We want a folding camera quadcopter for beginners. They'll carry it in a small shoulder case, film the family in the garden and fly it in the living room. Plan on 200,000 a year. Folded, with blades and everything else fitted, it has to go into a pocket of 140 x 115 x 75 mm. Keep it under 180 g ready to fly. Folding and unfolding is by hand, without tools, and the arms mustn't creep in flight.

It should hover for 0.35 hours on one 3.7 V lithium cell. The customer swaps the battery without tools and charges it from USB. Full thrust should be at least twice the weight, so that it can fight a breeze. The front camera tilts from level to straight down on command, in about a second. It should also hold its place over the floor by itself, carry two headlights, and notice obstacles ahead, behind and on both sides. We'll sell the obstacle sensing as an extra, so that unit must come off by hand and only go back the right way round. Use is dry, up to 40 °C. Expect clumsy landings.

We're a plastics moulder with an assembly hall. Motors, cameras and electronic parts are bought in. Our toolroom wants moulds that simply open and close, with a slide only where nothing else works. Assembly is by hand with small screwdrivers and soldering irons, so people must be able to see and reach every joint they make.

## Design

**What 180 g and 0.35 hours ask of the rotors**

At the mass limit the craft weighs 0.18 x 9.81 = 1.77 N. Each rotor carries 0.44 N in hover and must reach about 0.9 N. Hover power falls as the rotor grows, so I want the largest rotors that still stow. Blades reaching 58.8 mm from the motor axis give a rotor of 118 mm. An 80 mm rotor would need 118 / 80 = 1.5 times the power and cut 21 minutes to about 14.

At my estimated 160 g a rotor lifts 0.39 N, which takes 1.5 W ideally and about 2.8 W for a small real blade. At 8,000 rpm that is 3.3 N mm. At 12,000 rpm it grows by 1.5² to 7.4 N mm. A bought 1403 outrunner gives 6 N mm steadily and 9 at peak, directly and without gears. Two 2 x 5 x 1.5 ball bearings carry each shaft. Air enters through a 0.8 mm gap under the bell and leaves through four windows in its top.

**Getting four long arms into the pocket**

Fixed arms would make the craft about 300 mm wide, so they fold about vertical hinges. One-piece propellers fail too: turned lengthwise on the folded arms, they would reach over 210 mm. Each blade therefore pivots on its own shoulder screw, and spin pulls it straight.

The front rotors sit 78.5 mm from their hinges and the rear ones 83 mm, while the hinges are only 66.5 mm apart fore and aft. Folded arms at one height would collide. I put the rear arms low and the front arms 17.7 mm higher. The rear pair folds forward first, then the front pair swings back over it. The front legs, 29.8 mm long, come to rest behind the hips. The rear arms need only 3 mm feet, and the craft stands about 3.5° nose up.

**Hinges that stay open**

A 9 mm journal on each arm rises through a 2.3 mm deck in the lower shell. An 11.2 mm acetal disc, on two pins and two screws, retains it. The motor leads pass through a slot in the journal, so they twist near the axis.

A motor's reaction of up to 9 N mm tries to fold the arm. A plunger under 4.8 N drops into a notch with 35° flanks, the centre of its round nose 4.5 mm from the axis. Without any friction it holds 4.8 x tan 35° x 4.5 = 15 N mm, and friction adds to that. A friction hinge would be simpler, but it loosens with wear. Notches at both ends hold the arm open and folded.

**Arms as covered channels**

A closed tube would need a long core and wires threaded blind. An inverted channel draws straight out of the mould, takes the wires from below and closes with a screwed cover. The beam is 9.8 mm wide and 12 mm high with 1.1 mm walls. The rear root has only 5 mm of height, so its side walls are 2.2 mm. Full thrust bends it with 0.9 x 75 = 68 N mm. With a section modulus of about 22 mm³, that is 3 MPa.

**A body built round the battery**

The battery is the heaviest piece, so it lies in the middle, in a tunnel open at the tail. A hatch in the belly would take the place of the floor-watching camera and its video module. The cell's centre lies 12 mm behind the rotors' centre and balances the camera and sensing unit in front.

A 2,000 mAh pouch cell of 25 x 58 x 11 mm lies on foam that leaves it 1 mm to swell. A latch moulded into the tray holds the pack, and a polarised blade plug connects it. The main board sits on two hoops over the tunnel, within reach of all four hinges.

**Tilting the camera**

The head turns on moulded trunnions in a cradle. The motor can't lie beside the 20 mm head without widening the nose, so it lies behind, 16 mm from the tilt axis. Two gears spanning that distance at the same ratio would need a wheel of almost 10 mm radius, and there is only about 6 mm below the axis. An idler solves it: 20, 15 and 14 teeth of module 0.5.

The 30 rpm gearmotor turns the head at up to 30 x 14 / 20 = 21 rpm, or 126°/s, and is rated for 90°/s here. It gives 12 N mm at the head. The foam pad that takes up play drags with an estimated 4, and the head's weight adds less than 1. A slip clutch protects the teeth when someone pushes the camera.

**Sensing that plugs into the roof**

Four infrared emitters look forward, back and sideways, and one receiver stands above them. The unit has a keyed collar that enters its sleeve 0.5 mm before the four pins meet their socket, so it starts to line the pins up before they go in. Two snap arms hold it.

**Materials and moulds at 200,000 a year**

Every plastic piece is injection moulded. Shells, arms, cradle and battery case are ABS, which is tough and keeps its size. Hinge discs, detent plungers and gears are acetal, blades PA6, and lenses, light guides and the infrared window PC. The camera window is acrylic. Foam pads are die-cut. Most walls are 1.0 to 1.2 mm, drafted about 1° or a little less. The lower shell needs a slide for its front bulkhead.

Motors, gearmotor, cameras, video module, cell, connectors and screws are bought. Screws form their own threads in the plastic, so there are no inserts.

**Wires, assembly and service**

Three leads run from each motor along the channel and up through the hinge. Motor and battery leads enter the main board from above, where the solderer sees them. The tilt motor has a three-way plug and each headlight a two-way one, so the tilt plug can't enter a lamp's socket.

The arms are built first and pushed up through their decks. Then come camera, nose, battery plug, main board, upper shell and belly cover. Six screws from below hold the upper shell. Blades go on after the motors are tested; sensing unit and battery come last. A blade changes with one screw.

**Check against the brief**

- Volume, 200,000 a year: moulding and bought parts suit it, but mould cavities and assembly hours, with 67 screws per craft, have still to be worked out.
- Folded size: met, about 123 x 100 x 65 mm with blades and sensing unit, against 140 x 115 x 75.
- Mass under 180 g: 160 g is an estimate, to be weighed.
- Thrust twice the weight: 4 x 0.9 / 1.77 = 2.0 at the mass limit and 2.3 at 160 g; to be tested. It takes 7.4 N mm, over the motor's steady 6, so how long it can last has to be worked out.
- Hover 0.35 h: 0.8 x 2.0 Ah / 4.6 A = 0.35 h, with no margin. The current is an estimate, so this is to be tested. A lighter craft or a larger cell must bring some.
- One 3.7 V cell, swapped by hand: met by the pack's latch.
- USB charging: the kit holds a USB lead with a single-cell charger, which plugs into the pack's socket. It charges at 0.5 A up to 4.2 V, so an empty pack takes 2.0 Ah / 0.5 A = 4 hours and a little more. It reads the pack's thermistor and stops below 0 and above 45 °C. Lead and charger aren't in the model yet. To be tested.
- Arms hold in flight: met, 15 N mm or more against 9.
- Folding without tools: 15 / 78.5 = 0.2 N at the motor, plus friction and the spring's rising force, frees an arm; the blades' clearance stays open, see below.
- Tilt 0 to 90° in a second: met by the drive's rating, 90 / 90 = 1 s. The picture is not stabilised.
- Holding place and noticing obstacles: sensors are fitted; performance to be tested.
- Sensing unit off by hand, one way round: met by snaps and a key, which stops a reversed unit with its pins 0.5 mm above the socket.
- Two headlights: met.
- Living room: not shown. Blade tips pass at 0.0588 x 838 = 49 m/s in hover, and the model has no guards; it needs them, or proof that a hit does no harm.
- 40 °C: motors, board and cell to be tested.
- Clumsy landings: to be tested. At 40 MPa the rear root gives at about 22 x 40 / 75 = 12 N on one foot, seven times the craft's weight. The landing's force must be worked out, and the root thickened to suit. The edge of the hinge disc then sees 12 x 79 / 11.2 = 85 N, so its two screws need the same test.
- Simple moulds: met, with one slide, in the lower shell.
- Visible joints: met. With short front bosses on the upper shell, two of its screws would lie 19 mm down narrow wells, easier to reach than to see. These bosses therefore reach down nearly to the floor, and their screws lie in sight, only 1.2 mm deep. The bosses are 28 mm long and 3.2 to 3.9 mm thick; whether such long, slim bosses survive a hard landing has to be tested.

Some weak spots stay open. The hinge's 0.2 mm end play lets a rear rotor move about 1.5 mm up and down. Folded rear blades lie little more than 0.1 mm under the front beams, so with the play they can touch, and the rear arms must fold first. Higher front arms must stop the touching; less play alone can't, as it would have to fall below 0.02 mm. The same play lets the body settle on its feet, so the belly clears flat ground by only about 2 mm at the tail; the rear feet must grow. Only pulling the battery isolates the craft, so the manual must demand it before a blade change.

One more I can't accept, and it counts as missed: a blocked rotor is switched off by firmware alone, and if that fails, the motor can overheat and burn someone. Before release each motor's bridge needs a cut-off that works without firmware, tested with a held rotor over the whole throttle range, since at part throttle a standing motor can overheat on no more current than it draws in flight. The cut-off must also stay quiet while the rotors speed up to full thrust, or it would drop the craft. What it should sense, and where it should trip, has still to be worked out, and the model lacks this cut-off.

design.py (build123d, millimetres) builds the pieces and their assembly, and ends with product, the parts list, where each made piece names the folder of its shop programs. Its other words: bodies: what moves as one, the first standing still; joins: how the copies of a body hold; joints: a tree, each at 0 in the pose drawn; stops: copies that meet at the end of a range; couples: gears, screws, belts and cables; followers: pushed along until they touch; springs: their two ends; cables: drawn only; order: each copy with the way it comes from, and how far; show: about six seconds of the product at work; limbs: a latch, tab or flap that bends as part of its piece; yearly: how many are made in a year; spec: the ratings, loads, sizes and flows of such a product; drives: what moves each axis; tools: tool points with their payload; balances: it walks, flies, swims or balances. Part 1 of 3:

FILE: design.py
"""Folding camera quadcopter with four brushless rotors, a tilting nose camera and a plug-in avoidance pod.

The nose points to -y, the craft's left is +x, and the tips of the front legs stand on z = 0.
"""

import functools
import math
from typing import NamedTuple

from build123d import *


# Mouldings and their screws
WALL = 1.1
DRAFT = 1.0
GAP = 0.15  # between mouldings that move or slip together
SCREW_D, SCREW_HEAD = 1.4, 2.7  # thread-forming screws for plastics
PILOT_D, CLEAR_D, BOSS_D, WELL_D = 1.1, 1.6, 3.2, 3.2
CUP_D, CUP_H, CUP_TAPER = 3.65, 1.0, 8.0  # a cup centres the end of the other half's boss
DETAIL_DEPTH = 0.2

# Body: the seam between the shells steps down from the shoulders over the waist to the hips
SHOULDER_Z, WAIST_Z, HIP_Z = 40.8, 29.5, 25.5
SHOULDER_END_Y, WAIST_X, TAIL_Y = -27.0, 20.5, 37.0
FLOOR_X, FLOOR_Z, BELLY_Z = 15.8, 15.5, 10.3
FLOOR_TOP = FLOOR_Z + WALL
BULKHEAD_Y, BROW_Y, BROW_Z = -54.0, -63.5, 35.8
SEAM_MIDDLE_Y, SEAM_SIDE = -56.0, (30.0, -61.0)
BACK_ROWS = [  # y, x at the waist, top of the flank x and z, edge of the roof x and z, crown z
    (-65, 17.0, 16.4, 36.5, 12.0, 38.0, 38.4),
    (-61, 18.0, 17.2, 38.0, 13.0, 40.9, 41.5),
    (-54, 19.0, 18.1, 40.0, 14.0, 43.9, 44.6),
    (-42, 20.1, 19.1, 41.0, 15.0, 46.3, 47.3),
    (-27, WAIST_X, 19.5, 41.5, 15.5, 47.4, 48.6),
    (3, WAIST_X, 19.4, 41.5, 15.3, 47.9, 49.1),
    (18, 19.8, 18.6, 41.4, 14.7, 47.5, 48.6),
    (30, 18.2, 17.3, 41.2, 13.7, 46.7, 47.7),
    (41, 15.4, 14.8, 40.8, 12.0, 45.4, 46.4),
]
LAMP_X, LAMP_Y, LAMP_Z, LAMP_D = 21.5, -71.8, 39.4, 13.8
SHOULDER_ROWS = [  # y, inner x, outer x, bottom z, top z, fullness
    (LAMP_Y, LAMP_X - LAMP_D / 2, LAMP_X + LAMP_D / 2, LAMP_Z - LAMP_D / 2, LAMP_Z + LAMP_D / 2, 2.0),
    (-66, 14.2, 28.7, 32.3, 46.9, 2.05),
    (-60, 12.8, 29.0, 32.1, 47.4, 2.2),
    (-53, 10.8, 29.4, 31.9, 47.6, 2.5),
    (-44, 8.5, 29.6, 31.9, 47.7, 2.8),
    (-37, 7.5, 28.8, 31.9, 47.5, 2.9),
    (-31, 7.5, 25.4, 31.9, 46.6, 2.9),
    (-26, 7.5, 17.5, 31.9, 44.5, 2.8),
]
HIP_X = 29.6
LAND = 0.9  # at the edges of the hips, where they would run out to a feather
HIP_FRONT, HIP_CORNER, HIP_PEAK, HIP_REAR = (WAIST_X, 3, WAIST_Z - LAND), (HIP_X, 16, HIP_Z), (HIP_X, 31, HIP_Z), (16, 36.6, HIP_Z)
EAR = [(14, 4), (28, 17.5), (28.5, 30), (14, 35.5)]
EAR_Z = 12.2
FLANK_LIGHT_Y, FLANK_LIGHT_PITCH, FLANK_LIGHTS, FLANK_LIGHT_SIZE = -8.5, 4.5, 5, (2.6, 2.6)
FLANK_LEAN = 5.0
SHOULDER_DISH, SHOULDER_DISH_D = (22.8, -54.3), 7.0
GILLS, GILL_W, GILL_RUN = [(15.3, 11.8), (14.8, 18.8), (14.4, 25.4)], 0.9, (3.2, 2.0)  # the upper end of each, and its way outward and aft
GILL_FOOT_Z = 42.0  # a gill ends on a ledge above the steep flank
BUTTON_Y, BUTTON_D, BUTTON_Z = -9.0, 7.8, 49.2
BUTTON_FLOAT = 0.3  # it rests on its key, this far under its seat
BUTTON_FLANGE_D, BUTTON_SEAT, BUTTON_H = 9.8, 2.6, 3.6
LAMP_SOCKET_D, LAMP_SOCKET_DEPTH, LAMP_BOARD_D, LENS_D, BEZEL_T = 11.4, 4.4, 10.8, 6.6, 1.2
LAMP_TAPER = 1.5  # of the socket and of the spigot that is glued in it

# Fixings inside the body
FRONT_SCREW, FRONT_SCREW_Z = (9.5, -42.0), 16.7
HIP_SCREW, HIP_SCREW_Z = (21.5, 17.2), 21.9
TAIL_SCREW, TAIL_SCREW_Z = (17.4, 32.7), 16.7
NOSE_SCREW, NOSE_TENON, TENON_SIZE = (7.0, 38.2), (10.5, 38.2), (1.2, 1.8)  # x, z
BELLY_SCREWS = [(11.3, -34.0), (11.3, 27.0)]
HOOP_YS, HOOP_W, WINDOW_DRAFT, BOARD_SCREW_X = (-22.5, 12.0), 4.0, 0.6, 11.0
SPINE_W, SPINE_END_Y, TAIL_RIB_X, TUNNEL_LEAD = 2.0, 28.6, 7.0, (1.2, 0.55)  # the roof of the battery's tunnel, and the lead-ins along it
PLUG_SCREW = (6.8, -29.6)
FLOOR_WINDOW = (-5.0, 5.0, -44.0, -36.0)
VENT_YS, VENT_X = [-14 + 4 * k for k in range(8)], (2.0, 9.0)
BELLY_CAMERA_Y, BELLY_CAMERA_W, BELLY_LENS_D = -28.0, 8.0, 5.0

# Arms
ARM_W, ARM_OFFSET, ARM_SIDE_H, ARM_H = 9.8, 4.75, 8.6, 12.0
HUB_D, NECK_U, NECK_R = 11.2, 13.0, 6.0
JOURNAL_D, DECK_T, END_PLAY, DISC_SCREW_R = 9.0, 2.3, 0.1, 3.0
JOURNAL_H = DECK_T + 2 * END_PLAY
WIRE_SLOT, WIRE_V = (3.0, 1.7), -2.8
STRONG_U = 16.0  # where the thick walls of a shallow root end
SEAT_D, MOTOR_FLOOR_H, BELL_GAP, BASE_PILOT_H = 18.6, 5.0, 0.8, 0.7  # cooling air enters through the gap under the bell
MOTOR_SLOT, MOTOR_SLOT_R = (3.8, 3.6), 5.7  # for the wires
LEG_OFFSET, LEG_TOP = (1.8, 1.1), (7.6, 10.8)
COVER_SCREW_V, LEG_SCREW = -ARM_OFFSET - 1.8, (1.5, -5.8)


class Arm(NamedTuple):
    """An arm of the left side. Along it runs u, from the hinge; v points to the side that folds against the body."""

    hinge: tuple
    rotor: tuple
    turn: int  # 1 folds counter-clockwise
    fold: float
    bottom: float
    root_bottom: float
    root_top: float
    root_wall: float
    crease_top: float
    knee: tuple  # u where the underside steps down
    leg: float
    leg_tip: tuple
    screws_at: tuple

    @property
    def length(self):
        return math.sqrt(math.dist(self.hinge, self.rotor) ** 2 - ARM_OFFSET**2)

    @property
    def heading(self):
        return math.degrees(math.atan2(self.rotor[1] - self.hinge[1], self.rotor[0] - self.hinge[0]) + self.turn * math.atan2(ARM_OFFSET, self.length))

    @property
    def deck(self):
        return self.root_top + END_PLAY

    @property
    def screws(self):
        """The cover's screws, as u, v and the level of their heads."""
        along = [(u, COVER_SCREW_V + (0.9 if u < NECK_U else 0), self.root_bottom if u < self.knee[0] else self.bottom) for u in self.screws_at]
        beside_leg = [(self.length + LEG_SCREW[0], LEG_SCREW[1] - ARM_OFFSET, self.bottom)] if self.leg > SEAT_D else []
        return along + beside_leg


FRONT = Arm((22, -40.5), (92, -76), 1, 113.0, 29.8, 32.2, SHOULDER_Z - WALL - END_PLAY, WALL, 40.6, (14.5, 21.0), 29.8, (4.2, 5.6), (10.5, 38, 66))
REAR = Arm((22, 26), (89, 75), -1, 120.0, 12.1, 15.4, 20.4, 2 * WALL, 22.8, (24.5, 29.0), 3.0, (6.4, 9.2), (19, 45, 70))
EAR_TOP = REAR.root_bottom - 0.25
CREASE = ((15.0, -ARM_OFFSET - ARM_W / 2), (23.5, -ARM_OFFSET + ARM_W / 2))

DISC_D, DISC_T, DISC_PIN, DISC_PIN_D = 11.2, 1.5, (2.5, 2.5), 1.2
PLUNGER_W, PLUNGER_H, PLUNGER_V, PLUNGER_APEX, PLUNGER_R, RAMP = 2.8, 2.2, 2.7, 5.5, 0.8, 35.0
PLUNGER_TAIL, PLUNGER_TAIL_T, PLUNGER_HEEL, PLUNGER_TRAVEL, PLUNGER_SPARE = 2.9, 0.8, 1.15, 0.75, 0.4
NOTCH_LEAD = 0.3  # each notch runs on past the stop, so that the plunger presses the arm against it
SPRING_D, SPRING_WIRE, SPRING_COILS, SPRING_FREE, SPRING_L = 2.2, 0.35, 5, 4.8, 3.8
SPRING_DEPTH = PLUNGER_TAIL_T + GAP + SPRING_D / 2  # of its axis under the disc
REAR_STOP = [(FLOOR_X - 0.4, 30.4), (19.6, 31.0), (22.2, 33.4), (FLOOR_X - 0.4, 36.1)]

# Motor, size 1403; heights from the top of the bell
BELL_D, BELL_H, BELL_TOP, BELL_WALL, MOTOR_H = 17.2, 5.7, 1.7, 0.45, 9.4
BELL_VENT_DS, BELL_SPOKES, BELL_SEAM_Z, SHAFT_TOP = (6.4, 14.2), (4.0, 1.8), -1.3, -0.1  # the wider spokes carry the blades
SEAT_H = MOTOR_FLOOR_H + MOTOR_H - BELL_H - BELL_GAP
STATOR_D, STATOR_H, TUBE_D, SHAFT_D, SLOTS, POLES = 14.0, 3.0, 6.0, 2.0, 9, 12
BASE_D, BASE_T, MOTOR_PCD, MOTOR_SCREW_D = 13.0, 2.4, 10.0, 1.6
BEARING_D, BEARING_W, BEARING_ZS, CLIP_Z = 5.0, 1.5, (-8.2, -4.1), -8.65  # 682 bearings

# Blades: a rotor lifts its share at 8,000 rpm, and twice that at full power
PIVOT_R, BLADE_ROOT_D, BLADE_ROOT_H, SHOULDER_D, SHOULDER_H = 5.2, 4.8, 2.1, 2.2, 2.3
BLADE_THREAD_L = 1.5  # a blade's screw ends inside the bell's top, clear of the coils
BLADE_EDGE, BLADE_CAMBER, STOW_SPLAY = 0.3, 0.04, 15.0
AEROFOIL = [(0.04, 0.6), (0.16, 0.92), (0.36, 1.0), (0.62, 0.9), (0.84, 0.68)]  # share of the chord behind the round nose, share of the thickness
BLADE_ROWS = [  # span, leading and trailing edge across, their heights, thickness
    (0.8, 1.9, -1.9, 1.2, 0.9, 1.2),
    (5.0, 2.9, -3.2, 2.1, 0.6, 1.2),
    (11.0, 3.8, -6.5, 2.7, 0.4, 1.1),
    (17.0, 4.1, -7.6, 2.8, -0.3, 1.1),
    (34.0, 3.7, -5.6, 2.8, 0.4, 1.0),
    (53.6, 2.4, -2.2, 2.8, 1.9, 0.8),
]  # to pass under the front arms

# Camera head, cradle and tilt drive
TILT_Y, TILT_Z, TILT_RANGE = -64.6, 20.2, 90.0
BARREL_D, BARREL_W, SNOUT_L, SNOUT_SIZE, SNOUT_R = 20.0, 22.4, 11.1, (20.6, 16.4), 4.8
WINDOW_SIZE, WINDOW_T, LENS_X = (17.3, 13.1), 1.0, -3.0
LENS_FRAME = (8.8, 11.4)
CAMERA_W, CAMERA_DEEP = 9.0, 3.6
TRUNNION_D, WHEEL_SEAT_D, WHEEL_FLAT, CAMERA_BORE_D = 4.2, 3.6, 1.2, 2.2
HEAD_SCREWS, HEAD_TONGUE_X = [(5.8, 3.7), (5.8, -3.7)], (-8.5, -5.5)
CHEEK_X, CHEEK_Z, CHEEK_FRONT_Y = (11.6, 21.65), (12.8, 31.7), -72.2
CHEEK_SCREW, CHEEK_SCREW_Y = (18.4, 25.0), -66.0  # x, z; where the head bears
MODULE, WHEEL_TEETH, IDLER_TEETH, PINION_TEETH, GEAR_W, TRAIN_RISE = 0.5, 20, 15, 14, 1.5, 20.0
IDLER_AT = MODULE * (WHEEL_TEETH + IDLER_TEETH) / 2
PINION_AT = IDLER_AT + MODULE * (IDLER_TEETH + PINION_TEETH) / 2
FRAME_X, FRAME_T, IDLER_PIN_D = 13.05, WALL, 2.0
GEAR_X = FRAME_X + FRAME_T + GAP
GEAR_PRESS, BACKLASH, IDLER_PLAY = 0.05, 0.08, 0.1  # wheel and pinion are pressed on their flats
KEEPER_X = GEAR_X + GEAR_W + GAP  # a rib in the cheek keeps the idler on
FRAME_SCREW, FRAME_EAR_W = (10.4, 32.6), 3.8  # x, z
FRICTION_PAD, FRICTION_PAD_Z, FRICTION_SEAT = (7.0, 4.6, 1.5), 19.0, 0.35  # it drags on the head with about 4 N mm
TILT_STOP_X, TILT_STOP, TILT_GROOVE = -7.0, (3.0, 1.2), 1.1  # a finger in a groove of the head
HOOD_Y, HOOD_CORE = -63.0, (-10.0, 8.3, 31.8, 34.4)
GEARMOTOR_D, GEARMOTOR_L, OUTPUT_D, OUTPUT_FLAT = 6.0, 21.0, 2.0, 0.7
GEARMOTOR_Y, GEARMOTOR_Z = TILT_Y + PINION_AT * math.cos(math.radians(TRAIN_RISE)), TILT_Z + PINION_AT * math.sin(math.radians(TRAIN_RISE))
CAMERA_HOLE_X = -14.6

# Avoidance pod
POD_Z, POD_EYE_Y, POD_EYE_D, POD_SIDE_X, POD_REAR_Y = 56.3, -31.2, 5.0, 14.6, -17.3
POD_ROWS = [(-52.0, 12.2, 5.55), (-42.0, 13.2, 5.7), (-32.0, 13.5, 5.75), (-24.0, 12.8, 5.65), (-19.3, 11.7, 5.45)]  # y, half width, half height
POD_WINDOW_T, POD_SCREW = 1.1, (7.0, -36.5)
POD_CREASE_X, POD_CREASE_DEPTH, POD_CREASE_R = (6.9, 7.5, 8.2), 0.45, 380.0
POD_PLUG_Y, POD_COLLAR, POD_SEAT_Z, POD_BOARD_Z = -27.0, (14.6, 6.6), 49.2, 53.0
POD_COLLAR_Z, POD_KEY, POD_FOOT = 44.6, (3.3, 4.7, 0.9), (-40.5, 47.45)  # the key's sides and height; the foot's y and z
SNAP_W, SNAP_T, SNAP_BARB = 2.6, 0.95, 0.35  # two arms hold the pod with about 6 N
POD_TABS = [(10.2, 11.25, -49.5, -48.2), (9.7, 10.75, -21.8, -20.55)]
PIN_PITCH, SOCKET_H, HEADER_H, PIN_ENTRY = 2.54, 8.5, 2.5, 4.1  # 2.54 mm pin header and socket, which takes 3.7 to 6.3 of each pin
EMITTER_D, EMITTER_L, EMITTER_LEAD, RECEIVER_D, RECEIVER_TOP = 3.0, 5.2, 1.3, 4.8, 64.9
RECEIVER_FLANGE_D = 5.6

# Battery
PACK_Y, PACK_W, PACK_H, PACK_WALL, PACK_LEAD = (-26.0, 44.5), 27.4, 16.0, 1.0, (1.0, 0.5)
PACK_RIM = PACK_H - PACK_WALL
PACK_Z = FLOOR_TOP + GAP
TUNNEL_X, TUNNEL_Z, MOUTH_Z = 14.2, PACK_Z + PACK_H + 0.25, PACK_Z + PACK_H + GAP
CELL_SIZE, CELL_Y = (25.0, 58.0, 11.0), -17.3  # pouch cell 112558
CELL_Z = PACK_RIM - CELL_SIZE[2]
TAB_X, TAB_Z = 6.5, (8.0, 11.0)
CELL_PAD, CELL_PAD_Y, PAD_R = (23.0, 55.0, 4.0), 12.0, 1.0  # squeezed to 3; it gives 1 more as the cell swells
LATCH_W, LATCH_T, LATCH_Y, LATCH_LIFT, LATCH_ROOT = 10.0, 1.6, (22.5, 42.3), 5.5, 7.5
BARB_Y, BARB_H, BARB_PLAY, THUMB_Y, THUMB_Z, THUMB_RIBS = (31.5, 34.8), 0.8, 0.35, 37.3, (-1.5, 0.6), 4
LATCH_STOP_Z = THUMB_Z[1] + (LATCH_Y[1] - LATCH_Y[0] - 0.3) * math.sin(math.radians(LATCH_LIFT))
CONTACT_Z, CONTACT_X, GUARD_Y, GUARD_PLAY = 24.5, 2.5, -21.0, 0.25
SOCKET_SIZE, SOCKET_NECK, SOCKET_GROOVE, PLUG_L, CONTACT_L = (9.0, 6.0), 7.4, (1.0, 2.3), 6.0, 4.0
CONTACTS = [(CONTACT_X, 0.8, 4.0), (0.0, 0.6, 2.0), (-CONTACT_X, 0.8, 2.6)]  # x, thickness and width of plus, thermistor and minus

# Boards
MAIN_X, MAIN_END_X, MAIN_Y, MAIN_Z, MAIN_T = 16.5, 14.6, (-39.5, 29.0), 37.0, 1.0
MAIN_TOP = MAIN_Z + MAIN_T
SMALL_T, BOARD_HOLE_D = 0.8, 1.7
POD_BOARD_X, POD_BOARD_Y, GUARD_SIZE = 9.6, (-47.5, -21.5), (24.0, 11.6)
PHASE_PAD_X, PHASE_PAD_Y, PHASE_PITCH = 13.0, (-33.4, 22.6), 3.7
BATTERY_PAD, THERMISTOR_PAD, ANTENNA_PAD, LAMP_PAD = (2.5, -37.0), (14.2, -19.8), (-14.2, -8.4), (0.9, -2.4)
VIDEO_PLUG, TILT_PLUG, LAMP_PLUG, PLUG_H = (0.0, -31.8), (0.0, -21.5), (6.4, -21.5), 4.2  # JST SH, 1 mm pitch: four, three and two ways
LEAD_HOLE_D = 0.9
KEY_SIZE, KEY_H, KEY_TRAVEL = 4.5, 3.8, 0.25
BAROMETER_AT, FOAM_PAD = (8.5, -3.0), (8.0, 8.0, 5.0)
VIDEO_SIZE, VIDEO_Y, VIDEO_Z, VIDEO_SOCKET_X = (21.0, 32.0), 0.0, BELLY_Z + WALL + 0.8, 6.5

ALONG_Y = Plane.XZ  # levels on this plane count toward the nose
ALONG_X = Plane.YZ


# ---------------------------------------------------------------- features


def circle(d, *centres):
    with BuildSketch(mode=Mode.PRIVATE) as sketch:
        with Locations(*(centres or [(0, 0)])):
            Circle(d / 2)
    return sketch.sketch


def oblong(x0, x1, y0, y1, radius=0.0):
    with BuildSketch(mode=Mode.PRIVATE) as sketch:
        with Locations(((x0 + x1) / 2, (y0 + y1) / 2)):
            Rectangle(abs(x1 - x0), abs(y1 - y0))
        if radius:
            fillet(sketch.vertices(), radius)
    return sketch.sketch


def centred(size, radius=0.0, at=(0, 0)):
    return oblong(at[0] - size[0] / 2, at[0] + size[0] / 2, at[1] - size[1] / 2, at[1] + size[1] / 2, radius)


def outline(points, radius=0.0):
    clockwise = sum(a[0] * b[1] - b[0] * a[1] for a, b in zip(points, [*points[1:], points[0]])) < 0
    with BuildSketch(mode=Mode.PRIVATE) as sketch:
        Polygon(*(points[::-1] if clockwise else points), align=None)
        if radius:
            fillet(sketch.vertices(), radius)
    return sketch.sketch


def prisms(profile, start, end, on=Plane.XY, draft=DRAFT):
    """The profile extruded from one level of a plane to another; it narrows on its way by the draft."""
    solids = []
    for face in profile.faces():
        solid = Solid.extrude(face, (0, 0, abs(end - start)))
        if draft:
            solid = solid.draft(solid.faces().sort_by(Axis.Z)[1:-1], Plane.XY, draft)
        solids.append((solid if end > start else solid.mirror(Plane.XY)).moved(on.offset(start).location))
    return solids


def boss(profile, start, end, on=Plane.XY, draft=DRAFT):
    add(prisms(profile, start, end, on, draft))


def pocket(profile, start, end, on=Plane.XY, draft=DRAFT):
    add(prisms(profile, start, end, on, draft), mode=Mode.SUBTRACT)


def turned(points, on=Plane.XY):
    """The solid that a profile of (radius, level) sweeps about the plane's normal."""
    return Solid.revolve(Face(Wire.make_polygon([(r, 0, z) for r, z in points])), 360, Axis.Z).moved(on.location)


def countersink(centres, level):
    """Holes for countersunk screws that come from below and end flush at that level."""
    sink = (SCREW_HEAD - CLEAR_D) / 2
    profile = [(0, -1), (SCREW_HEAD / 2, -1), (SCREW_HEAD / 2, 0), (CLEAR_D / 2, sink), (CLEAR_D / 2, WALL + 0.1), (0, WALL + 0.1)]
    add([turned(profile, Plane((x, y, level))) for x, y in centres], mode=Mode.SUBTRACT)


def cups(centres, level, on=Plane.XY):
    """Tapered seats, at that level, for the ends of the other half's bosses."""
    pocket(circle(CUP_D, *centres), level + CUP_H, level, on, CUP_TAPER)


def box(x0, x1, y0, y1, z0, z1):
    return Solid.make_box(x1 - x0, y1 - y0, z1 - z0, Plane((x0, y0, z0)))


def faceted(facets, inside, wall=0.0):
    """The convex body behind facets of three corners each, less a wall."""
    body = box(-120, 120, -120, 120, -20, 80)
    for corners in facets:
        a, b, c = map(Vector, corners)
        out = (b - a).cross(c - a).normalized()
        out = out if out.dot(a - Vector(inside)) > 0 else -out
        body = body.split(Plane(a - out * wall, z_dir=out), Keep.BOTTOM)
    return body


def level(z):
    return [(0, 0, z), (1, 0, z), (0, 1, z)]


def across(a, b):
    """A facet that runs along x through two points (y, z)."""
    return [(0, *a), (1, *a), (0, *b)]


def lengthwise(a, b):
    """A facet that runs along y through two points (x, z)."""
    return [(a[0], 0, a[1]), (a[0], 1, a[1]), (b[0], 0, b[1])]


def flipped(point):
    return (-point[0], *point[1:])


def raised(point, by):
    return (*point[:2], point[2] + by)


def sides(*points):
    return [p for point in points for p in (point, flipped(point))]


def both(*facets):
    return [*facets, *([flipped(p) for p in facet] for facet in facets)]


def pair(*solids):
    return [s for solid in solids for s in (solid, solid.mirror(Plane.YZ))]


def polar(radius, angle, at=(0, 0)):
    return (at[0] + radius * math.cos(math.radians(angle)), at[1] + radius * math.sin(math.radians(angle)))


def slope(angle=DRAFT):
    return math.tan(math.radians(angle))


def bow(start, middle, end):
    """A shallow curve through three points."""
    return Edge.make_bezier(start, 2 * Vector(middle) - (Vector(start) + Vector(end)) / 2, end)


def smooth(rows, count):
    """Rows at even steps of their first number, on curves that pass through the given rows without overshoot."""
    rates = [[(v - u) / (b[0] - a[0]) for u, v in zip(a, b)] for a, b in zip(rows, rows[1:])]
    slopes = [rates[0], *([2 * p * q / (p + q) if p * q > 0 else 0 for p, q in zip(a, b)] for a, b in zip(rates, rates[1:])), rates[-1]]
    out = []
    for i in range(count):
        s = rows[0][0] + (rows[-1][0] - rows[0][0]) * i / (count - 1)
        k = min(sum(r[0] <= s for r in rows) - 1, len(rows) - 2)
        h = rows[k + 1][0] - rows[k][0]
        t = (s - rows[k][0]) / h
        weights = ((1 + 2 * t) * (1 - t) ** 2, t * (1 - t) ** 2 * h, t * t * (3 - 2 * t), t * t * (t - 1) * h)
        out.append([sum(w * v for w, v in zip(weights, values)) for values in zip(rows[k], slopes[k], rows[k + 1], slopes[k + 1])])
    return out


# ---------------------------------------------------------------- the body's skin; with a wall, the room inside


@functools.cache
def back_body(wall=0.0):
    """Roof, bevels and flanks from brow to tail."""
    sections, foot_z = [], HIP_Z - 3 - wall
    rows = smooth(BACK_ROWS, 16)
    for k, (y, waist, flank_x, flank_z, roof_x, roof_z, crown) in enumerate(rows):
        before, after = rows[max(k - 1, 0)], rows[min(k + 1, len(rows) - 1)]
        skin = wall * math.hypot(1, (after[6] - before[6]) / (after[0] - before[0]))
        foot = (waist + (waist - flank_x) / (flank_z - WAIST_Z) * (WAIST_Z - foot_z) - wall, y, foot_z)
        flank, roof = (flank_x - wall, y, flank_z - 0.3 * skin), (roof_x - 0.5 * wall, y, roof_z - skin)
        bevel = tuple((Vector(flank) + Vector(roof)) / 2 + Vector(roof_z - flank_z, 0, flank_x - roof_x) * 0.06)
        sections.append(Wire([
            Edge.make_line(foot, flank),
            bow(flank, bevel, roof),
            bow(roof, (0, y, crown - skin), flipped(roof)),
            bow(flipped(roof), flipped(bevel), flipped(flank)),
            Edge.make_line(flipped(flank), flipped(foot)),
            Edge.make_line(flipped(foot), foot),
        ]))
    tail = [*both([(12.5, 35.8, 46), (17.3, 30.5, 43.5), (15.2, TAIL_Y, HIP_Z)]), across((36.2, 46), (TAIL_Y, HIP_Z))]
    return Solid.make_loft(sections).intersect(faceted([*tail, across((BROW_Y, 0), (BROW_Y, 1))], (0, 0, 35), wall)).solid()


@functools.cache
def shoulder_body(wall=0.0):
    """The left headlight barrel, which flows back into the shoulder over the front hinge."""
    sections, rows = [], smooth(SHOULDER_ROWS, 12)
    for before, (y, x0, x1, z0, z1, fullness), after in zip([rows[0], *rows], rows, [*rows[1:], rows[-1]]):
        points, aslant = [], wall * (math.hypot(1, (after[2] - before[2]) / (after[0] - before[0])) - 1)
        x1, z1 = x1 - 1.1 * aslant, z1 - 0.4 * aslant - 0.06 * wall
        for k in range(16):
            c, s = math.sin(k * math.pi / 8), -math.cos(k * math.pi / 8)
            high, power = (z1 - LAMP_Z - wall, fullness) if s > 0 else (LAMP_Z - z0 - wall, min(fullness, 2.2))
            reach = (abs(c) ** power + abs(s) ** power) ** (-1 / power)
            points.append(Vector((x0 + x1) / 2 + ((x1 - x0) / 2 - wall) * reach * c, y, LAMP_Z + high * reach * s))
        sections.append(Wire([Edge.make_spline(points, periodic=True, parameters=list(range(17)))]))
    return Solid.make_loft(sections)


def hip_top(wall=0.0):
    # so that the folded front motor passes over it
    lean = lambda p: (p[0] - 0.2, p[1], p[2] + 5)
    facets = [
        lengthwise((HIP_X, HIP_Z + 1), (WAIST_X, WAIST_Z + 0.1)),
        [HIP_CORNER, HIP_PEAK, lean(HIP_PEAK)],
        [HIP_FRONT, HIP_CORNER, lean(HIP_CORNER)],
        [HIP_PEAK, HIP_REAR, lean(HIP_PEAK)],
        [raised(HIP_PEAK, LAND), raised(HIP_REAR, LAND), (HIP_X - 1.2, HIP_PEAK[1] - 2.3, HIP_Z + 4)],
        lengthwise((12, 0), (12, 1)),
        level(HIP_Z - 4),
    ]
    return faceted(facets, (20, 22, HIP_Z), wall)


def hip_bottom(wall=0.0):
    facets = [
        [HIP_CORNER, HIP_PEAK, (HIP_X - 0.2, 20, REAR.deck)],
        [HIP_FRONT, HIP_CORNER, (HIP_X - 0.3, HIP_CORNER[1], REAR.deck)],
        [raised(HIP_FRONT, -LAND), raised(HIP_CORNER, -LAND), (23, 15, REAR.deck)],
        [HIP_PEAK, HIP_REAR, (HIP_REAR[0], HIP_REAR[1] - 0.3, REAR.deck)],
        lengthwise((10, 0), (10, 1)),
        across((0, 0), (0, 1)),
        level(REAR.deck),
        level(WAIST_Z + 4),
    ]
    return faceted(facets, (20, 22, HIP_Z), wall)


def hull_bodies(wall=0.0):
    """The lower shell: a narrow keel that the hinges swing past, a gear bay, the waist and the hips."""
    top, inside = SHOULDER_Z + 4, (0, 0, 25)
    ends = [level(FLOOR_Z), level(top), across((BULKHEAD_Y + 0.22 * wall, FLOOR_Z), (BULKHEAD_Y, NOSE_SCREW[1]))]
    keel = [*both(lengthwise((FLOOR_X, FLOOR_Z), (FLOOR_X + 0.45, top))), across((TAIL_Y - 0.2 + 3 * wall, FLOOR_Z), (TAIL_Y + 3 * wall, HIP_Z))]
    bay = both(lengthwise((FLOOR_X, FLOOR_Z), (17.4, 18)), lengthwise((17.4, 18), (17.9, top)), [(17.4, -45.6, 18), (15.4, -42.8, 18), (17.9, -45.4, top)])
    waist = both(
        lengthwise((FLOOR_X, FLOOR_Z), (WAIST_X, WAIST_Z)),
        lengthwise((WAIST_X, WAIST_Z), (WAIST_X + 0.3, top)),
        [(WAIST_X, 11, WAIST_Z), (FLOOR_X, 21, WAIST_Z), (WAIST_X, 11.7, top)],
    )
    waist += [across((25, 0), (25, 1)), across((SHOULDER_END_Y - 0.9, FLOOR_Z), (SHOULDER_END_Y - 1.35, top))]
    return [faceted([*keel, *ends], inside, wall), faceted([*bay, *ends], (0, -50, 25), wall), faceted([*waist, *ends], inside, wall), *pair(hip_bottom(wall))]


def under_seam():
    """All that lies below the seam between the shells."""
    seam = [(-90, SHOULDER_Z), (SHOULDER_END_Y, SHOULDER_Z), (SHOULDER_END_Y + 0.6, WAIST_Z), (HIP_FRONT[1] - 0.6, WAIST_Z), HIP_FRONT[1:], HIP_CORNER[1:], (70, HIP_Z)]
    return prisms(outline([*seam, (70, -20), (-90, -20)]), -60, 60, ALONG_X, 0)[0]


def behind_nose():
    """All that lies behind the curved seam across the nose and, ahead of the bulkhead, above the shoulder line."""
    x, y = SEAM_SIDE
    with BuildPart() as zone:
        with BuildSketch(Plane.XY.offset(-20)):
            with BuildLine():
                ThreePointArc((-x, y), (0, SEAM_MIDDLE_Y), (x, y))
                Polyline((x, y), (60, y), (60, 70), (-60, 70), (-60, y), (-x, y))
            make_face()
        extrude(amount=100)
        ledge = [(-64, SHOULDER_Z + 0.3), (BULKHEAD_Y, SHOULDER_Z), (BULKHEAD_Y, -30), (-64, -30)]
        pocket(outline(ledge), -70, 70, ALONG_X, 0)
    return zone.solid()


def on_deck(arm, u, v):
    """The place of a point of the open left arm."""
    return polar(math.hypot(u, v), arm.heading + arm.turn * math.degrees(math.atan2(v, u)), arm.hinge)


def flank_lights():
    return [FLANK_LIGHT_Y + FLANK_LIGHT_PITCH * (k - (FLANK_LIGHTS - 1) / 2) for k in range(FLANK_LIGHTS)]


def flank_light_outline(y, play=0.0):
    w, h = FLANK_LIGHT_SIZE[0] / 2 + play, FLANK_LIGHT_SIZE[1] + play
    return [(y - w, 0), (y + w, 0), (y + w - 0.3, h), (y - w + 0.3, h)]


def flank_notches():
    windows = [outline([(u, WAIST_Z + v) for u, v in flank_light_outline(y, 0.08)]) for y in flank_lights()]
    return pair(*(prisms(window, WAIST_X - 2, WAIST_X + 1, ALONG_X, 0)[0] for window in windows))


def tunnel_mouth():
    mouth = outline([(-TUNNEL_X - 0.2, HIP_Z - 3), (TUNNEL_X + 0.2, HIP_Z - 3), (TUNNEL_X, MOUTH_Z), (-TUNNEL_X, MOUTH_Z)])
    return prisms(mouth, -TAIL_Y - 2, -TAIL_Y + 6, ALONG_Y, 0)[0]


def pod_plug_outline(play=0.0):
    """The pod's collar with its key, which lets it in one way only."""
    front = POD_PLUG_Y - POD_COLLAR[1] / 2
    with BuildSketch(mode=Mode.PRIVATE) as plan:
        add(centred((POD_COLLAR[0] + 2 * play, POD_COLLAR[1] + 2 * play), at=(0, POD_PLUG_Y)))
        add(oblong(POD_KEY[0] - play, POD_KEY[1] + play, front - POD_KEY[2] - play, front))
    return plan.sketch


def gill(x, y):
    (out, aft), half = GILL_RUN, GILL_W / 2
    return outline([(x, y - half), (x + out, y + aft - half), (x + out, y + aft + half), (x, y + half)], 0.2)


# ---------------------------------------------------------------- shells


def make_upper_shell():
    over_decks = box(-40, 40, -70, 0, SHOULDER_Z, 60)
    with BuildPart() as shell:
        add([back_body(), *pair(shoulder_body().intersect(over_decks).solid(), hip_top())])
        boss(centred((POD_COLLAR[0] + 6.4, POD_COLLAR[1] + 5.2), 3, (0, POD_PLUG_Y)), POD_SEAT_Z - 2, POD_SEAT_Z, draft=10)
        # A round dish on each shoulder, and three gills on each side of the tail
        add(pair(prisms(circle(SHOULDER_DISH_D, SHOULDER_DISH), 50, SHOULDER_Z + 2)[0].cut(shoulder_body(DETAIL_DEPTH)).solid()), mode=Mode.SUBTRACT)
        add(pair(*(prisms(gill(*at), 49, GILL_FOOT_Z, draft=0)[0].cut(back_body(DETAIL_DEPTH)).solid() for at in GILLS)), mode=Mode.SUBTRACT)
        add(back_body(WALL), mode=Mode.SUBTRACT)
        add(pair(shoulder_body(WALL).intersect(box(0, 40, -70, SHOULDER_END_Y - 2.5, SHOULDER_Z - 1, 60)).solid(), hip_top(WALL)), mode=Mode.SUBTRACT)
        add(under_seam(), mode=Mode.SUBTRACT)
        add(behind_nose(), mode=Mode.INTERSECT)
        # Screw bosses
        boss(circle(BOSS_D + 0.7, *sides(FRONT_SCREW)), 46.3, FRONT_SCREW_Z + WALL, draft=0.7)
        pocket(circle(PILOT_D, *sides(FRONT_SCREW)), FRONT_SCREW_Z + WALL, 22.6, draft=0)
        add(pair(hip_top(WALL / 2).intersect(*prisms(circle(BOSS_D + 0.3, HIP_SCREW), WAIST_Z + 1, HIP_SCREW_Z + WALL)).solid()))
        pocket(circle(PILOT_D, *sides(HIP_SCREW)), HIP_SCREW_Z + WALL, 27.6, draft=0)
        post = prisms(circle(BOSS_D + 0.4, TAIL_SCREW), 46, REAR.deck + DECK_T, draft=0.55)
        add(pair(*(body.intersect(*post).solid() for body in (hip_top(WALL / 2), back_body(WALL / 2)))))
        pocket(circle(PILOT_D, *sides(TAIL_SCREW)), REAR.deck + DECK_T, 27.6, draft=0)
        # Two ribs roof the battery's tunnel from its mouth to the spine
        ribs = prisms(oblong(TAIL_RIB_X - 0.6, TAIL_RIB_X + 0.6, MAIN_Y[1] + 0.6, TAIL_Y + 1), 48, TUNNEL_Z, draft=0.55)
        add(pair(back_body(WALL / 2).intersect(*ribs).solid()))
        # A keyed sleeve guides the pod before its pins enter, and its lower edge is the catch of the snap arms
        boss(pod_plug_outline(WALL + 0.1), POD_SEAT_Z - 0.5, POD_COLLAR_Z + 0.2, draft=0.7)
        pocket(pod_plug_outline(GAP), POD_SEAT_Z, POD_COLLAR_Z, draft=0.7)
        pocket(pod_plug_outline(GAP + 0.3), POD_SEAT_Z, POD_SEAT_Z - 0.6, draft=30)
        # Power button, battery mouth and flank lights
        boss(circle(BUTTON_D + 2.6, (0, BUTTON_Y)), BUTTON_Z - 0.9, BUTTON_Z - BUTTON_SEAT + BUTTON_FLOAT)
        pocket(circle(BUTTON_D + 2 * GAP, (0, BUTTON_Y)), BUTTON_Z - 3, BUTTON_Z + 1, draft=0)
        add(tunnel_mouth(), mode=Mode.SUBTRACT)
        add(flank_notches(), mode=Mode.SUBTRACT)
    return shell.part


def hinge_bore(arm):
    """The left journal's bore, with a notch for the plunger at each end of the fold."""
    apex = polar(NOTCH_LEAD, RAMP, (0, PLUNGER_APEX))
    notch = [apex, polar(3, 180 + RAMP, apex), (0, 0), polar(2, -RAMP, apex)]
    with BuildSketch(mode=Mode.PRIVATE) as bore:
        add(circle(JOURNAL_D + 0.2, arm.hinge))
        add(outline([on_deck(arm, u, v) for u, v in notch]))
        add(outline([on_deck(arm, *polar(math.hypot(u, v), math.degrees(math.atan2(v, -u)) + arm.fold)) for u, v in notch]))
    return bore.sketch


def hoop_windows():
    with BuildSketch(mode=Mode.PRIVATE) as windows:
        with Locations(*((0, y) for y in HOOP_YS)):
            Rectangle(2 * TUNNEL_X + 0.5, HOOP_W + 0.6)
        add(oblong(-SPINE_W / 2 - 0.3, SPINE_W / 2 + 0.3, HOOP_YS[1], SPINE_END_Y + 0.3))
    return windows.sketch


def tunnel_roof(y0, y1, top):
    """The side view of a piece of the tunnel's roof, with a lead-in where the battery meets it."""
    long, high = TUNNEL_LEAD
    return outline([(y0, TUNNEL_Z + high), (y0 + 0.2, TUNNEL_Z), (y1 - long, TUNNEL_Z), (y1, TUNNEL_Z + high), (y1, top), (y0, top)])


def make_lower_shell():
    behind = BULKHEAD_Y + WALL
    with BuildPart() as shell:
        add(hull_bodies())
        # Decks of the front hinges, and the bulkhead that closes nose and cheeks
        add(pair(shoulder_body().intersect(box(FLOOR_X - 0.3, 40, BULKHEAD_Y, SHOULDER_END_Y - 0.8, FRONT.deck, SHOULDER_Z)).solid()))
        wing = [(FLOOR_X - 0.3, FLOOR_Z), (CHEEK_X[1] - 1.2, FLOOR_Z), (CHEEK_X[1] - 0.2, FLOOR_Z + 1.5), (CHEEK_X[1], 32.2), (25.3, 33.4), (28, 36), (29.1, FRONT.deck), (FLOOR_X - 0.3, FRONT.deck)]
        taper = faceted([across((behind - 0.15, FLOOR_Z), (behind + 0.15, FRONT.deck))], (0, BULKHEAD_Y, HIP_Z))
        add(pair(taper.intersect(*prisms(outline(wing), -behind - 1, -BULKHEAD_Y, ALONG_Y, 0)).solid()))
        add(under_seam(), mode=Mode.INTERSECT)
        # Each deck is thickened to bear its journal
        add(pair(shoulder_body(WALL + 0.2).intersect(box(TUNNEL_X, 40, BULKHEAD_Y, SHOULDER_END_Y - 3, SHOULDER_Z, FRONT.deck + DECK_T)).solid()))
        rooms = hull_bodies(WALL)
        add(rooms, mode=Mode.SUBTRACT)
        pad = hip_bottom(WALL / 2).intersect(box(FLOOR_X - 0.9, 40, HOOP_YS[1] - 0.3, TAIL_Y, REAR.deck, REAR.deck + DECK_T)).solid()
        add(pair(pad.cut(rooms[2]).solid()))
        # The open arms stop on the bulkhead's edge and on a buttress under each hip
        add(pair(*prisms(outline(REAR_STOP), REAR.deck + 0.3, TAIL_SCREW_Z)))
        pocket(circle(CLEAR_D + 0.1, *sides(TAIL_SCREW)), REAR.deck + DECK_T, TAIL_SCREW_Z, draft=0.55)
        for arm in (FRONT, REAR):
            swept = outline([on_deck(arm, *p) for p in (*neck_line(), (NECK_U, 0), (0, 0))])
            add(pair(*prisms(swept, arm.root_bottom, arm.deck, draft=0)), mode=Mode.SUBTRACT)
            add(pair(*prisms(hinge_bore(arm), arm.deck, arm.deck + DECK_T, draft=0)), mode=Mode.SUBTRACT)
        # Battery cage: two hoops over windows in the floor carry the main board
        for y in HOOP_YS:
            # Each leg backs the upper shell's flank
            rear = [(17.0, REAR.deck + 0.6), (18.7, REAR.deck + 0.6), (18.5, TUNNEL_Z + WALL)]
            front = [(WAIST_X - 0.6, WAIST_Z), (WAIST_X - WALL - 0.1, WAIST_Z), (18.9, TUNNEL_Z + WALL)]
            leg = [(TUNNEL_X + 0.25, FLOOR_TOP - 0.4), (FLOOR_X - 0.4, FLOOR_TOP - 0.4), *(rear if y > HIP_FRONT[1] else front), (MAIN_X, MAIN_Z - 0.5), (0, MAIN_Z - 0.5), (0, TUNNEL_Z), (TUNNEL_X, TUNNEL_Z)]
            rib = prisms(outline(leg), -y - 1, -y + 1, ALONG_Y, 0)[0].intersect(*prisms(oblong(-30, 30, y - 0.75, y + 0.75), FLOOR_Z, MAIN_Z, draft=0.7)).solid()
            add(pair(rib))
            boss(tunnel_roof(y - HOOP_W / 2, y + HOOP_W / 2, TUNNEL_Z + WALL), -TUNNEL_X, TUNNEL_X, ALONG_X, 0)
            boss(circle(BOSS_D, *sides((BOARD_SCREW_X, y))), TUNNEL_Z + 0.5, MAIN_Z)
            pocket(circle(PILOT_D, *sides((BOARD_SCREW_X, y))), MAIN_Z, TUNNEL_Z, draft=0)
            edge = y - HOOP_W / 2 - 0.2  # the lead-in runs out in the window
            pocket(outline([(edge - TUNNEL_LEAD[0], FLOOR_TOP), (edge, FLOOR_TOP), (edge, FLOOR_TOP - TUNNEL_LEAD[1])]), -PACK_W / 2 - GAP, PACK_W / 2 + GAP, ALONG_X, 0)
        pocket(hoop_windows(), FLOOR_Z, FLOOR_TOP, draft=WINDOW_DRAFT)
        # A spine roofs the tunnel behind the hoops, and two wedges centre the battery's nose before the blades enter
        boss(tunnel_roof(HOOP_YS[1], SPINE_END_Y, TUNNEL_Z + 2.4), -SPINE_W / 2, SPINE_W / 2, ALONG_X, 0)
        x, y = PACK_W / 2 + GAP, HOOP_YS[0] + HOOP_W / 2 + 0.4
        add(pair(*prisms(outline([(x, y), (x, y + 2), (x + 1, y + 6), (FLOOR_X - 0.2, y + 6), (FLOOR_X - 0.2, y)]), FLOOR_TOP - 0.3, FLOOR_TOP + 2.6, draft=0.7)))
        # Between the hoops a rib backs each flank behind its light guide
        y = FLANK_LIGHT_Y - FLANK_LIGHT_PITCH / 2
        stay = [(TUNNEL_X + 0.5, FLOOR_TOP - 0.4), (FLOOR_X - 0.4, FLOOR_TOP - 0.4), (WAIST_X - 0.9, WAIST_Z - 1), (18.35, WAIST_Z - 0.3), (18.1, WAIST_Z + 2.5), (17, WAIST_Z + 2.5)]
        add(pair(prisms(outline(stay), -y - 1, -y + 1, ALONG_Y, 0)[0].intersect(*prisms(oblong(0, 30, y - 0.65, y + 0.65), FLOOR_Z, MAIN_Z, draft=0.55)).solid()))
        pocket(oblong(-LATCH_W / 2 - 0.5, LATCH_W / 2 + 0.5, BARB_Y[0] - 1, BARB_Y[1] + BARB_PLAY), FLOOR_Z, FLOOR_TOP, draft=0)
        # Seat of the battery plug, which also ends the battery's travel
        x, y = PLUG_SCREW
        for side in (1, -1):
            boss(oblong(side * (x - 0.6), side * (x + 0.6), y, PACK_Y[0] - 0.02), FLOOR_TOP, CONTACT_Z + 1, draft=0.7)
        boss(circle(BOSS_D + 0.3, *sides(PLUG_SCREW)), FLOOR_TOP, CONTACT_Z + 1.8)
        pocket(circle(PILOT_D, *sides(PLUG_SCREW)), CONTACT_Z + 1.8, FLOOR_TOP + 1, draft=0.55)
        pocket(oblong(*FLOOR_WINDOW, 1.5), FLOOR_Z, FLOOR_TOP, draft=0)
        # Wells for the screws of the upper shell, bosses for those of the belly
        for at, floor, z in ((FRONT_SCREW, FLOOR_Z, FRONT_SCREW_Z), (HIP_SCREW, REAR.deck, HIP_SCREW_Z)):
            mouth = WELL_D + 2 * (z - floor) * slope(0.7)
            boss(circle(mouth + 2.3, *sides(at)), floor + 0.5, z + WALL + CUP_H, draft=0.7)
            cups(sides(at), z + WALL)
            pocket(circle(mouth, *sides(at)), floor, z, draft=0.7)
            pocket(circle(CLEAR_D, *sides(at)), z, z + WALL, draft=0)
        boss(circle(BOSS_D + 0.2, *sides(*BELLY_SCREWS)), FLOOR_Z, BELLY_Z + WALL)
        pocket(circle(PILOT_D, *sides(*BELLY_SCREWS)), BELLY_Z + WALL, FLOOR_Z, draft=0)
        # Bulkhead: posts for the cradle, fingers behind the trunnions, ways for drive and leads
        boss(circle(BOSS_D, *sides(CHEEK_SCREW)), -BULKHEAD_Y, -CHEEK_SCREW_Y - WALL, ALONG_Y, 0.7)
        pocket(circle(PILOT_D, *sides(CHEEK_SCREW)), -CHEEK_SCREW_Y, -CHEEK_SCREW_Y - 6, ALONG_Y, 0)
        for side in (1, -1):
            finger = oblong(side * (CHEEK_X[0] + 0.1), side * (CHEEK_X[0] + 1.3), TILT_Z - 2, TILT_Z + 1)
            boss(finger, -BULKHEAD_Y, -TILT_Y - TRUNNION_D / 2 - 0.1, ALONG_Y, 0.7)
        # One window passes the drive on the left and the camera's plug on the right
        low, high = GEARMOTOR_Z - GEARMOTOR_D / 2 - 1.25, GEARMOTOR_Z + GEARMOTOR_D / 2 + 1.25
        edge = [(FRAME_X - GAP, low), (FRAME_X - GAP, TILT_Z - 2), (KEEPER_X + 0.1, TILT_Z - 2), (KEEPER_X + 0.1, high)]
        ear = oblong(FRAME_SCREW[0] - FRAME_EAR_W / 2 - 0.1, GEAR_X + 0.1, low, FRAME_SCREW[1] + FRAME_EAR_W / 2 + 0.2)
        slots = [centred((TENON_SIZE[0] + 0.1, TENON_SIZE[1] + 0.1), at=at) for at in sides(NOSE_TENON)]
        for opening in (outline([*edge, *map(flipped, edge[::-1])]), ear, *slots, circle(CLEAR_D, *sides(NOSE_SCREW))):
            pocket(opening, -BULKHEAD_Y, -behind - 0.3, ALONG_Y, 0)
        # Two studs that locate the cradle, the head's stop and the seat of its friction pad
        x0, x1, z0, z1 = HOOD_CORE
        for xs in ((x0 + 0.1, x0 + 1.4), (x1 - 1.4, x1 - 0.1)):
            boss(oblong(*xs, z0 + 0.1, z1 - 0.1, 0.45), -BULKHEAD_Y, 1.5 - BULKHEAD_Y, ALONG_Y, 5)
        boss(centred(TILT_STOP, at=(TILT_STOP_X, TILT_Z + TILT_STOP[1] / 2)), -BULKHEAD_Y, -TILT_Y - BARREL_D / 2 + TILT_GROOVE - 0.2, ALONG_Y, 0)
        pocket(oblong(-FRICTION_PAD[0] / 2 - 0.2, FRICTION_PAD[0] / 2 + 0.2, FRICTION_PAD_Z - FRICTION_PAD[1] / 2 - 0.1, high), -BULKHEAD_Y, -BULKHEAD_Y - FRICTION_SEAT, ALONG_Y, 0)
    return shell.part


def brow_body(wall=0.0):
    under = faceted([across((BULKHEAD_Y, BROW_Z), (BROW_Y, BROW_Z + 0.3)), across((BROW_Y, BROW_Z + 1.2), (BROW_Y + 1, BROW_Z + 0.2)), across((-45, 0), (-45, 1))], (0, -58, 40), wall)
    return back_body(wall).intersect(under).solid()

def make_nose():
    lamps, floor = sides((LAMP_X, LAMP_Z)), -LAMP_Y - LAMP_SOCKET_DEPTH
    with BuildPart() as nose:
        add([brow_body(), *pair(shoulder_body())])
        add(brow_body(WALL), mode=Mode.SUBTRACT)
        add(pair(shoulder_body(WALL).intersect(box(0, 40, -floor + WALL, -45, 20, 60)).solid()), mode=Mode.SUBTRACT)
        add(behind_nose(), mode=Mode.SUBTRACT)
        # Headlight sockets with a hole for the leads, and two screw bosses
        pocket(circle(LAMP_SOCKET_D, *lamps), -LAMP_Y, floor, ALONG_Y, LAMP_TAPER)
        pocket(circle(7, *lamps), floor + 1, floor - WALL - 1, ALONG_Y, 0)
        add(pair(brow_body(WALL / 2).intersect(*prisms(circle(BOSS_D + 0.2, NOSE_SCREW), -BROW_Y, -BULKHEAD_Y, ALONG_Y)).solid()))
        pocket(circle(PILOT_D, *sides(NOSE_SCREW)), -BULKHEAD_Y, -BULKHEAD_Y + 4.5, ALONG_Y, 0)
        # Two ribs end in tenons that locate it in the bulkhead
        (x, z), (w, h) = NOSE_TENON, TENON_SIZE
        add(pair(brow_body(WALL / 2).intersect(*prisms(oblong(x - w / 2 - 0.15, x + w / 2 + 0.15, BROW_Z, z + h / 2 + 0.15), -BROW_Y, -BULKHEAD_Y, ALONG_Y, 0.7)).solid()))
        add(pair(*prisms(centred(TENON_SIZE, at=NOSE_TENON), -BULKHEAD_Y, -BULKHEAD_Y - 1, ALONG_Y, 6)))
    return nose.part


def belly_body(wall=0.0):
    front, rear = BULKHEAD_Y + 0.2, TAIL_Y - 0.4
    facets = [
        *both(lengthwise((FLOOR_X, FLOOR_Z), (FLOOR_X - 0.2, BELLY_Z + 1.2)), lengthwise((FLOOR_X - 0.2, BELLY_Z + 1.2), (FLOOR_X - 1.8, BELLY_Z))),
        across((front, FLOOR_Z), (front + 0.06, BELLY_Z + 2.5)),
        across((front + 0.06, BELLY_Z + 2.5), (front + 6, BELLY_Z)),
        across((rear, FLOOR_Z), (rear - 2.5, BELLY_Z)),
        level(BELLY_Z),
        level(FLOOR_Z + 2 * wall),
    ]
    return faceted(facets, (0, 0, FLOOR_Z - 2), wall)


def make_belly_cover():
    floor = BELLY_Z + WALL
    with BuildPart() as cover:
        # Ears under the rear hinges, cored from below
        add(pair(*prisms(outline(EAR, 2), EAR_TOP, EAR_Z, draft=8)))
        hollow = [(17, 9.3), (26.5, 18.3), (26.9, 28.9), (17, 32.6)]
        add(pair(*prisms(outline(hollow, 1), EAR_Z, EAR_TOP - WALL)), mode=Mode.SUBTRACT)
        add(belly_body())
        add(belly_body(WALL), mode=Mode.SUBTRACT)
        # Vents, camera pocket and the ledges of the video module
        for y in VENT_YS:
            add(pair(*prisms(oblong(*VENT_X, y - 0.7, y + 0.7, 0.6), BELLY_Z, floor, draft=0)), mode=Mode.SUBTRACT)
        at = (0, BELLY_CAMERA_Y)
        boss(centred((BELLY_CAMERA_W + 2.2,) * 2, 1, at), floor, floor + 2)
        pocket(centred((BELLY_CAMERA_W + 0.2,) * 2, at=at), floor + 2, floor)
        pocket(circle(BELLY_LENS_D + 0.4, at), BELLY_Z, floor, draft=0)
        add(pair(*prisms(oblong(VIDEO_SIZE[0] / 2 - 1.2, VIDEO_SIZE[0] / 2, VIDEO_Y - VIDEO_SIZE[1] / 2, VIDEO_Y + VIDEO_SIZE[1] / 2), floor, VIDEO_Z)))
        boss(circle(CUP_D + 1.9, *sides(*BELLY_SCREWS)), floor, floor + CUP_H)
        cups(sides(*BELLY_SCREWS), floor)
        countersink(sides(*BELLY_SCREWS), BELLY_Z)
    return cover.part


def make_power_button():
    """Its origin is the middle of its face."""
    r, flange, stem = BUTTON_D / 2, BUTTON_FLANGE_D / 2, MAIN_TOP + KEY_H - BUTTON_Z
    with BuildPart() as button:
        add(turned([(0, 0), (r - 0.4, 0), (r - 0.05, -0.3), (r, -BUTTON_SEAT), (flange, -BUTTON_SEAT), (flange, -BUTTON_H), (r - 1, -BUTTON_H), (r - 1.1, -WALL), (1.1, -WALL), (0.9, stem), (0, stem)]))
    return button.part


def make_light_guide():
    """A clear strip with five pips; x runs along the flank, z outward, and the origin lies on the seam."""
    half = FLANK_LIGHT_PITCH * FLANK_LIGHTS / 2
    with BuildPart() as guide:
        boss(oblong(-half, half, 0.15, MAIN_Z - WAIST_Z - 0.5, 0.8), -1, 0, draft=0)
        for y in flank_lights():
            pip = [(u - FLANK_LIGHT_Y, max(v, 0.15)) for u, v in flank_light_outline(y)]
            boss(outline(pip, 0.3), 0, WALL + 0.15)
    return guide.part


def make_headlight_bezel():
    """z points forward from the face of the barrel."""
    r, spigot, eye = LAMP_D / 2, LAMP_SOCKET_D / 2 - 0.05, LENS_D / 2 + 0.1
    face = [(r, 0), (r - 0.05, BEZEL_T - 0.3), (r - 0.35, BEZEL_T), (r - 1, BEZEL_T), (r - 1.2, BEZEL_T - 0.3), (r - 1.5, BEZEL_T - 0.3), (r - 1.7, BEZEL_T), (r - 2.2, BEZEL_T), (eye, 0.4)]
    with BuildPart() as bezel:
        add(turned([*face, (eye, -0.55), (spigot - 1.05, -0.55), (spigot - 1.05, -1.6), (spigot - 0.2, -1.6), (spigot - 1.3 * slope(LAMP_TAPER), -1.3), (spigot, 0)]))
    return bezel.part


def make_headlight_lens():
    """A dome on a skirt that holds the lamp's board down; z as for the bezel."""
    r, skirt, foot = LENS_D / 2, LAMP_SOCKET_D / 2 - 1.22, SMALL_T - LAMP_SOCKET_DEPTH
    with BuildPart() as lens:
        with BuildSketch(Plane.XZ):
            with BuildLine():
                Polyline((0, 1.2), (0, -1.2), (skirt - 1.2, -1.7), (skirt - 1.1, foot), (skirt, foot), (skirt - 0.05, -0.55), (r, -0.55), (r, 0.3))
                TangentArc((0, 1.2), (r, 0.3), tangent=(1, 0))
            make_face()
        revolve(axis=Axis.Z)
    return lens.part


# ---------------------------------------------------------------- arms, built as the front left one; x is u, y is v


def neck_line(inset=0.0):
    """The outer face of the neck: from where it leaves the hub to where it meets the beam."""
    corner = (NECK_U, -ARM_OFFSET - ARM_W / 2)
    normal = math.degrees(math.atan2(corner[1], corner[0]) - math.acos(HUB_D / 2 / math.hypot(*corner)))
    return polar(HUB_D / 2 - inset, normal), (corner[0] + inset * math.tan(math.radians(-90 - normal) / 2), corner[1] + inset)


def arm_plan(arm, inset=0.0):
    """Hub, neck and beam from above."""
    (leave, corner), inner = neck_line(inset), -ARM_OFFSET + ARM_W / 2
    centre = (math.sqrt((HUB_D / 2 + NECK_R) ** 2 - (inner + NECK_R) ** 2), inner + NECK_R)
    angle = math.degrees(math.atan2(centre[1], centre[0]))
    with BuildSketch(mode=Mode.PRIVATE) as plan:
        with BuildLine():
            Polyline(leave, corner, (arm.length, corner[1]), (arm.length, inner - inset), (centre[0], inner - inset))
            ThreePointArc((centre[0], inner - inset), polar(NECK_R + inset, 225 + angle / 2, centre), polar(HUB_D / 2 - inset, angle))
            ThreePointArc(polar(HUB_D / 2 - inset, angle), (inset - HUB_D / 2, 0), leave)
        make_face()
    return plan.sketch


def underside(arm, lift=0.0):
    """All that lies below the arm: its root is raised, and the beam steps down at the knee."""
    steps = [(-30, arm.root_bottom), (arm.knee[0] + 0.25 * lift, arm.root_bottom), (arm.knee[1] + 0.25 * lift, arm.bottom), (120, arm.bottom)]
    return prisms(outline([*((u, z + lift) for u, z in steps), (120, -30), (-30, -30)]), -40, 40, ALONG_Y, 0)[0]


def beam_body(arm, wall=0.0):
    """Hub and beam: flat over the root, crowned from the slanting crease outward."""
    z, half, (near, far) = arm.bottom, ARM_W / 2 - wall, CREASE
    side, bevel, crown = z + ARM_SIDE_H - 0.3 * wall, z + ARM_SIDE_H + 1.6 - 0.8 * wall, z + ARM_H - wall
    with BuildPart() as roof:
        with BuildSketch(Plane.YZ.offset(8)):
            with BuildLine():
                Polyline((-ARM_OFFSET + half - 0.9, bevel), (-ARM_OFFSET + half + 0.5, side - 1.2), (-ARM_OFFSET + half + 0.5, z - 3),
                         (-ARM_OFFSET - half - 0.5, z - 3), (-ARM_OFFSET - half - 0.5, side - 1.2), (-ARM_OFFSET - half + 0.9, bevel))
                ThreePointArc((-ARM_OFFSET - half + 0.9, bevel), (-ARM_OFFSET, crown), (-ARM_OFFSET + half - 0.9, bevel))
            make_face()
        extrude(amount=arm.length)
        crease = [(*near, arm.crease_top), (*far, arm.crease_top)]
        add(faceted([[*crease, (far[0] + 6, far[1], arm.crease_top + 2.6)], level(z + 20)], (60, 0, z), wall), mode=Mode.INTERSECT)
        inside = (0, 0, z)
        ramp = [[*crease, (far[0] + 8, far[1], arm.crease_top - 2.6)], level(arm.crease_top), across((-20, 0), (-20, 1)), lengthwise((40, 0), (40, 1))]
        add(faceted(ramp, inside, wall))
        drop = [(-130, arm.root_top), (11.5, arm.root_top), (17, arm.crease_top + 0.01), (17, z + 30), (-130, z + 30)]
        pocket(outline([(u + 0.2 * wall, h - wall) for u, h in drop]), -130, 130, ALONG_Y, 0)
    return prisms(arm_plan(arm, wall), z - wall, z + ARM_H + 1, draft=0.8)[0].intersect(roof.part).solid()


def root_walls(arm, play=0.0):
    """The thick walls round the hub and neck of a shallow root."""
    with BuildSketch(mode=Mode.PRIVATE) as walls:
        add(oblong(-HUB_D, STRONG_U + play, -2 * ARM_W, ARM_W))
        add(arm_plan(arm, arm.root_wall + play), mode=Mode.SUBTRACT)
    return prisms(walls.sketch, arm.crease_top, arm.bottom - 2, draft=0.8 * (not play)) if arm.root_wall > WALL else []


def screw_boss(u, v, play=0.0):
    """The outline of a boss for one of the cover's screws, which grows out of the outer wall."""
    return oblong(u - BOSS_D / 2 - play, u + BOSS_D / 2 + play, v - 4, v + BOSS_D / 2 + play, 1.4)


def wire_slot():
    return centred(WIRE_SLOT, 0.7, (0, WIRE_V))
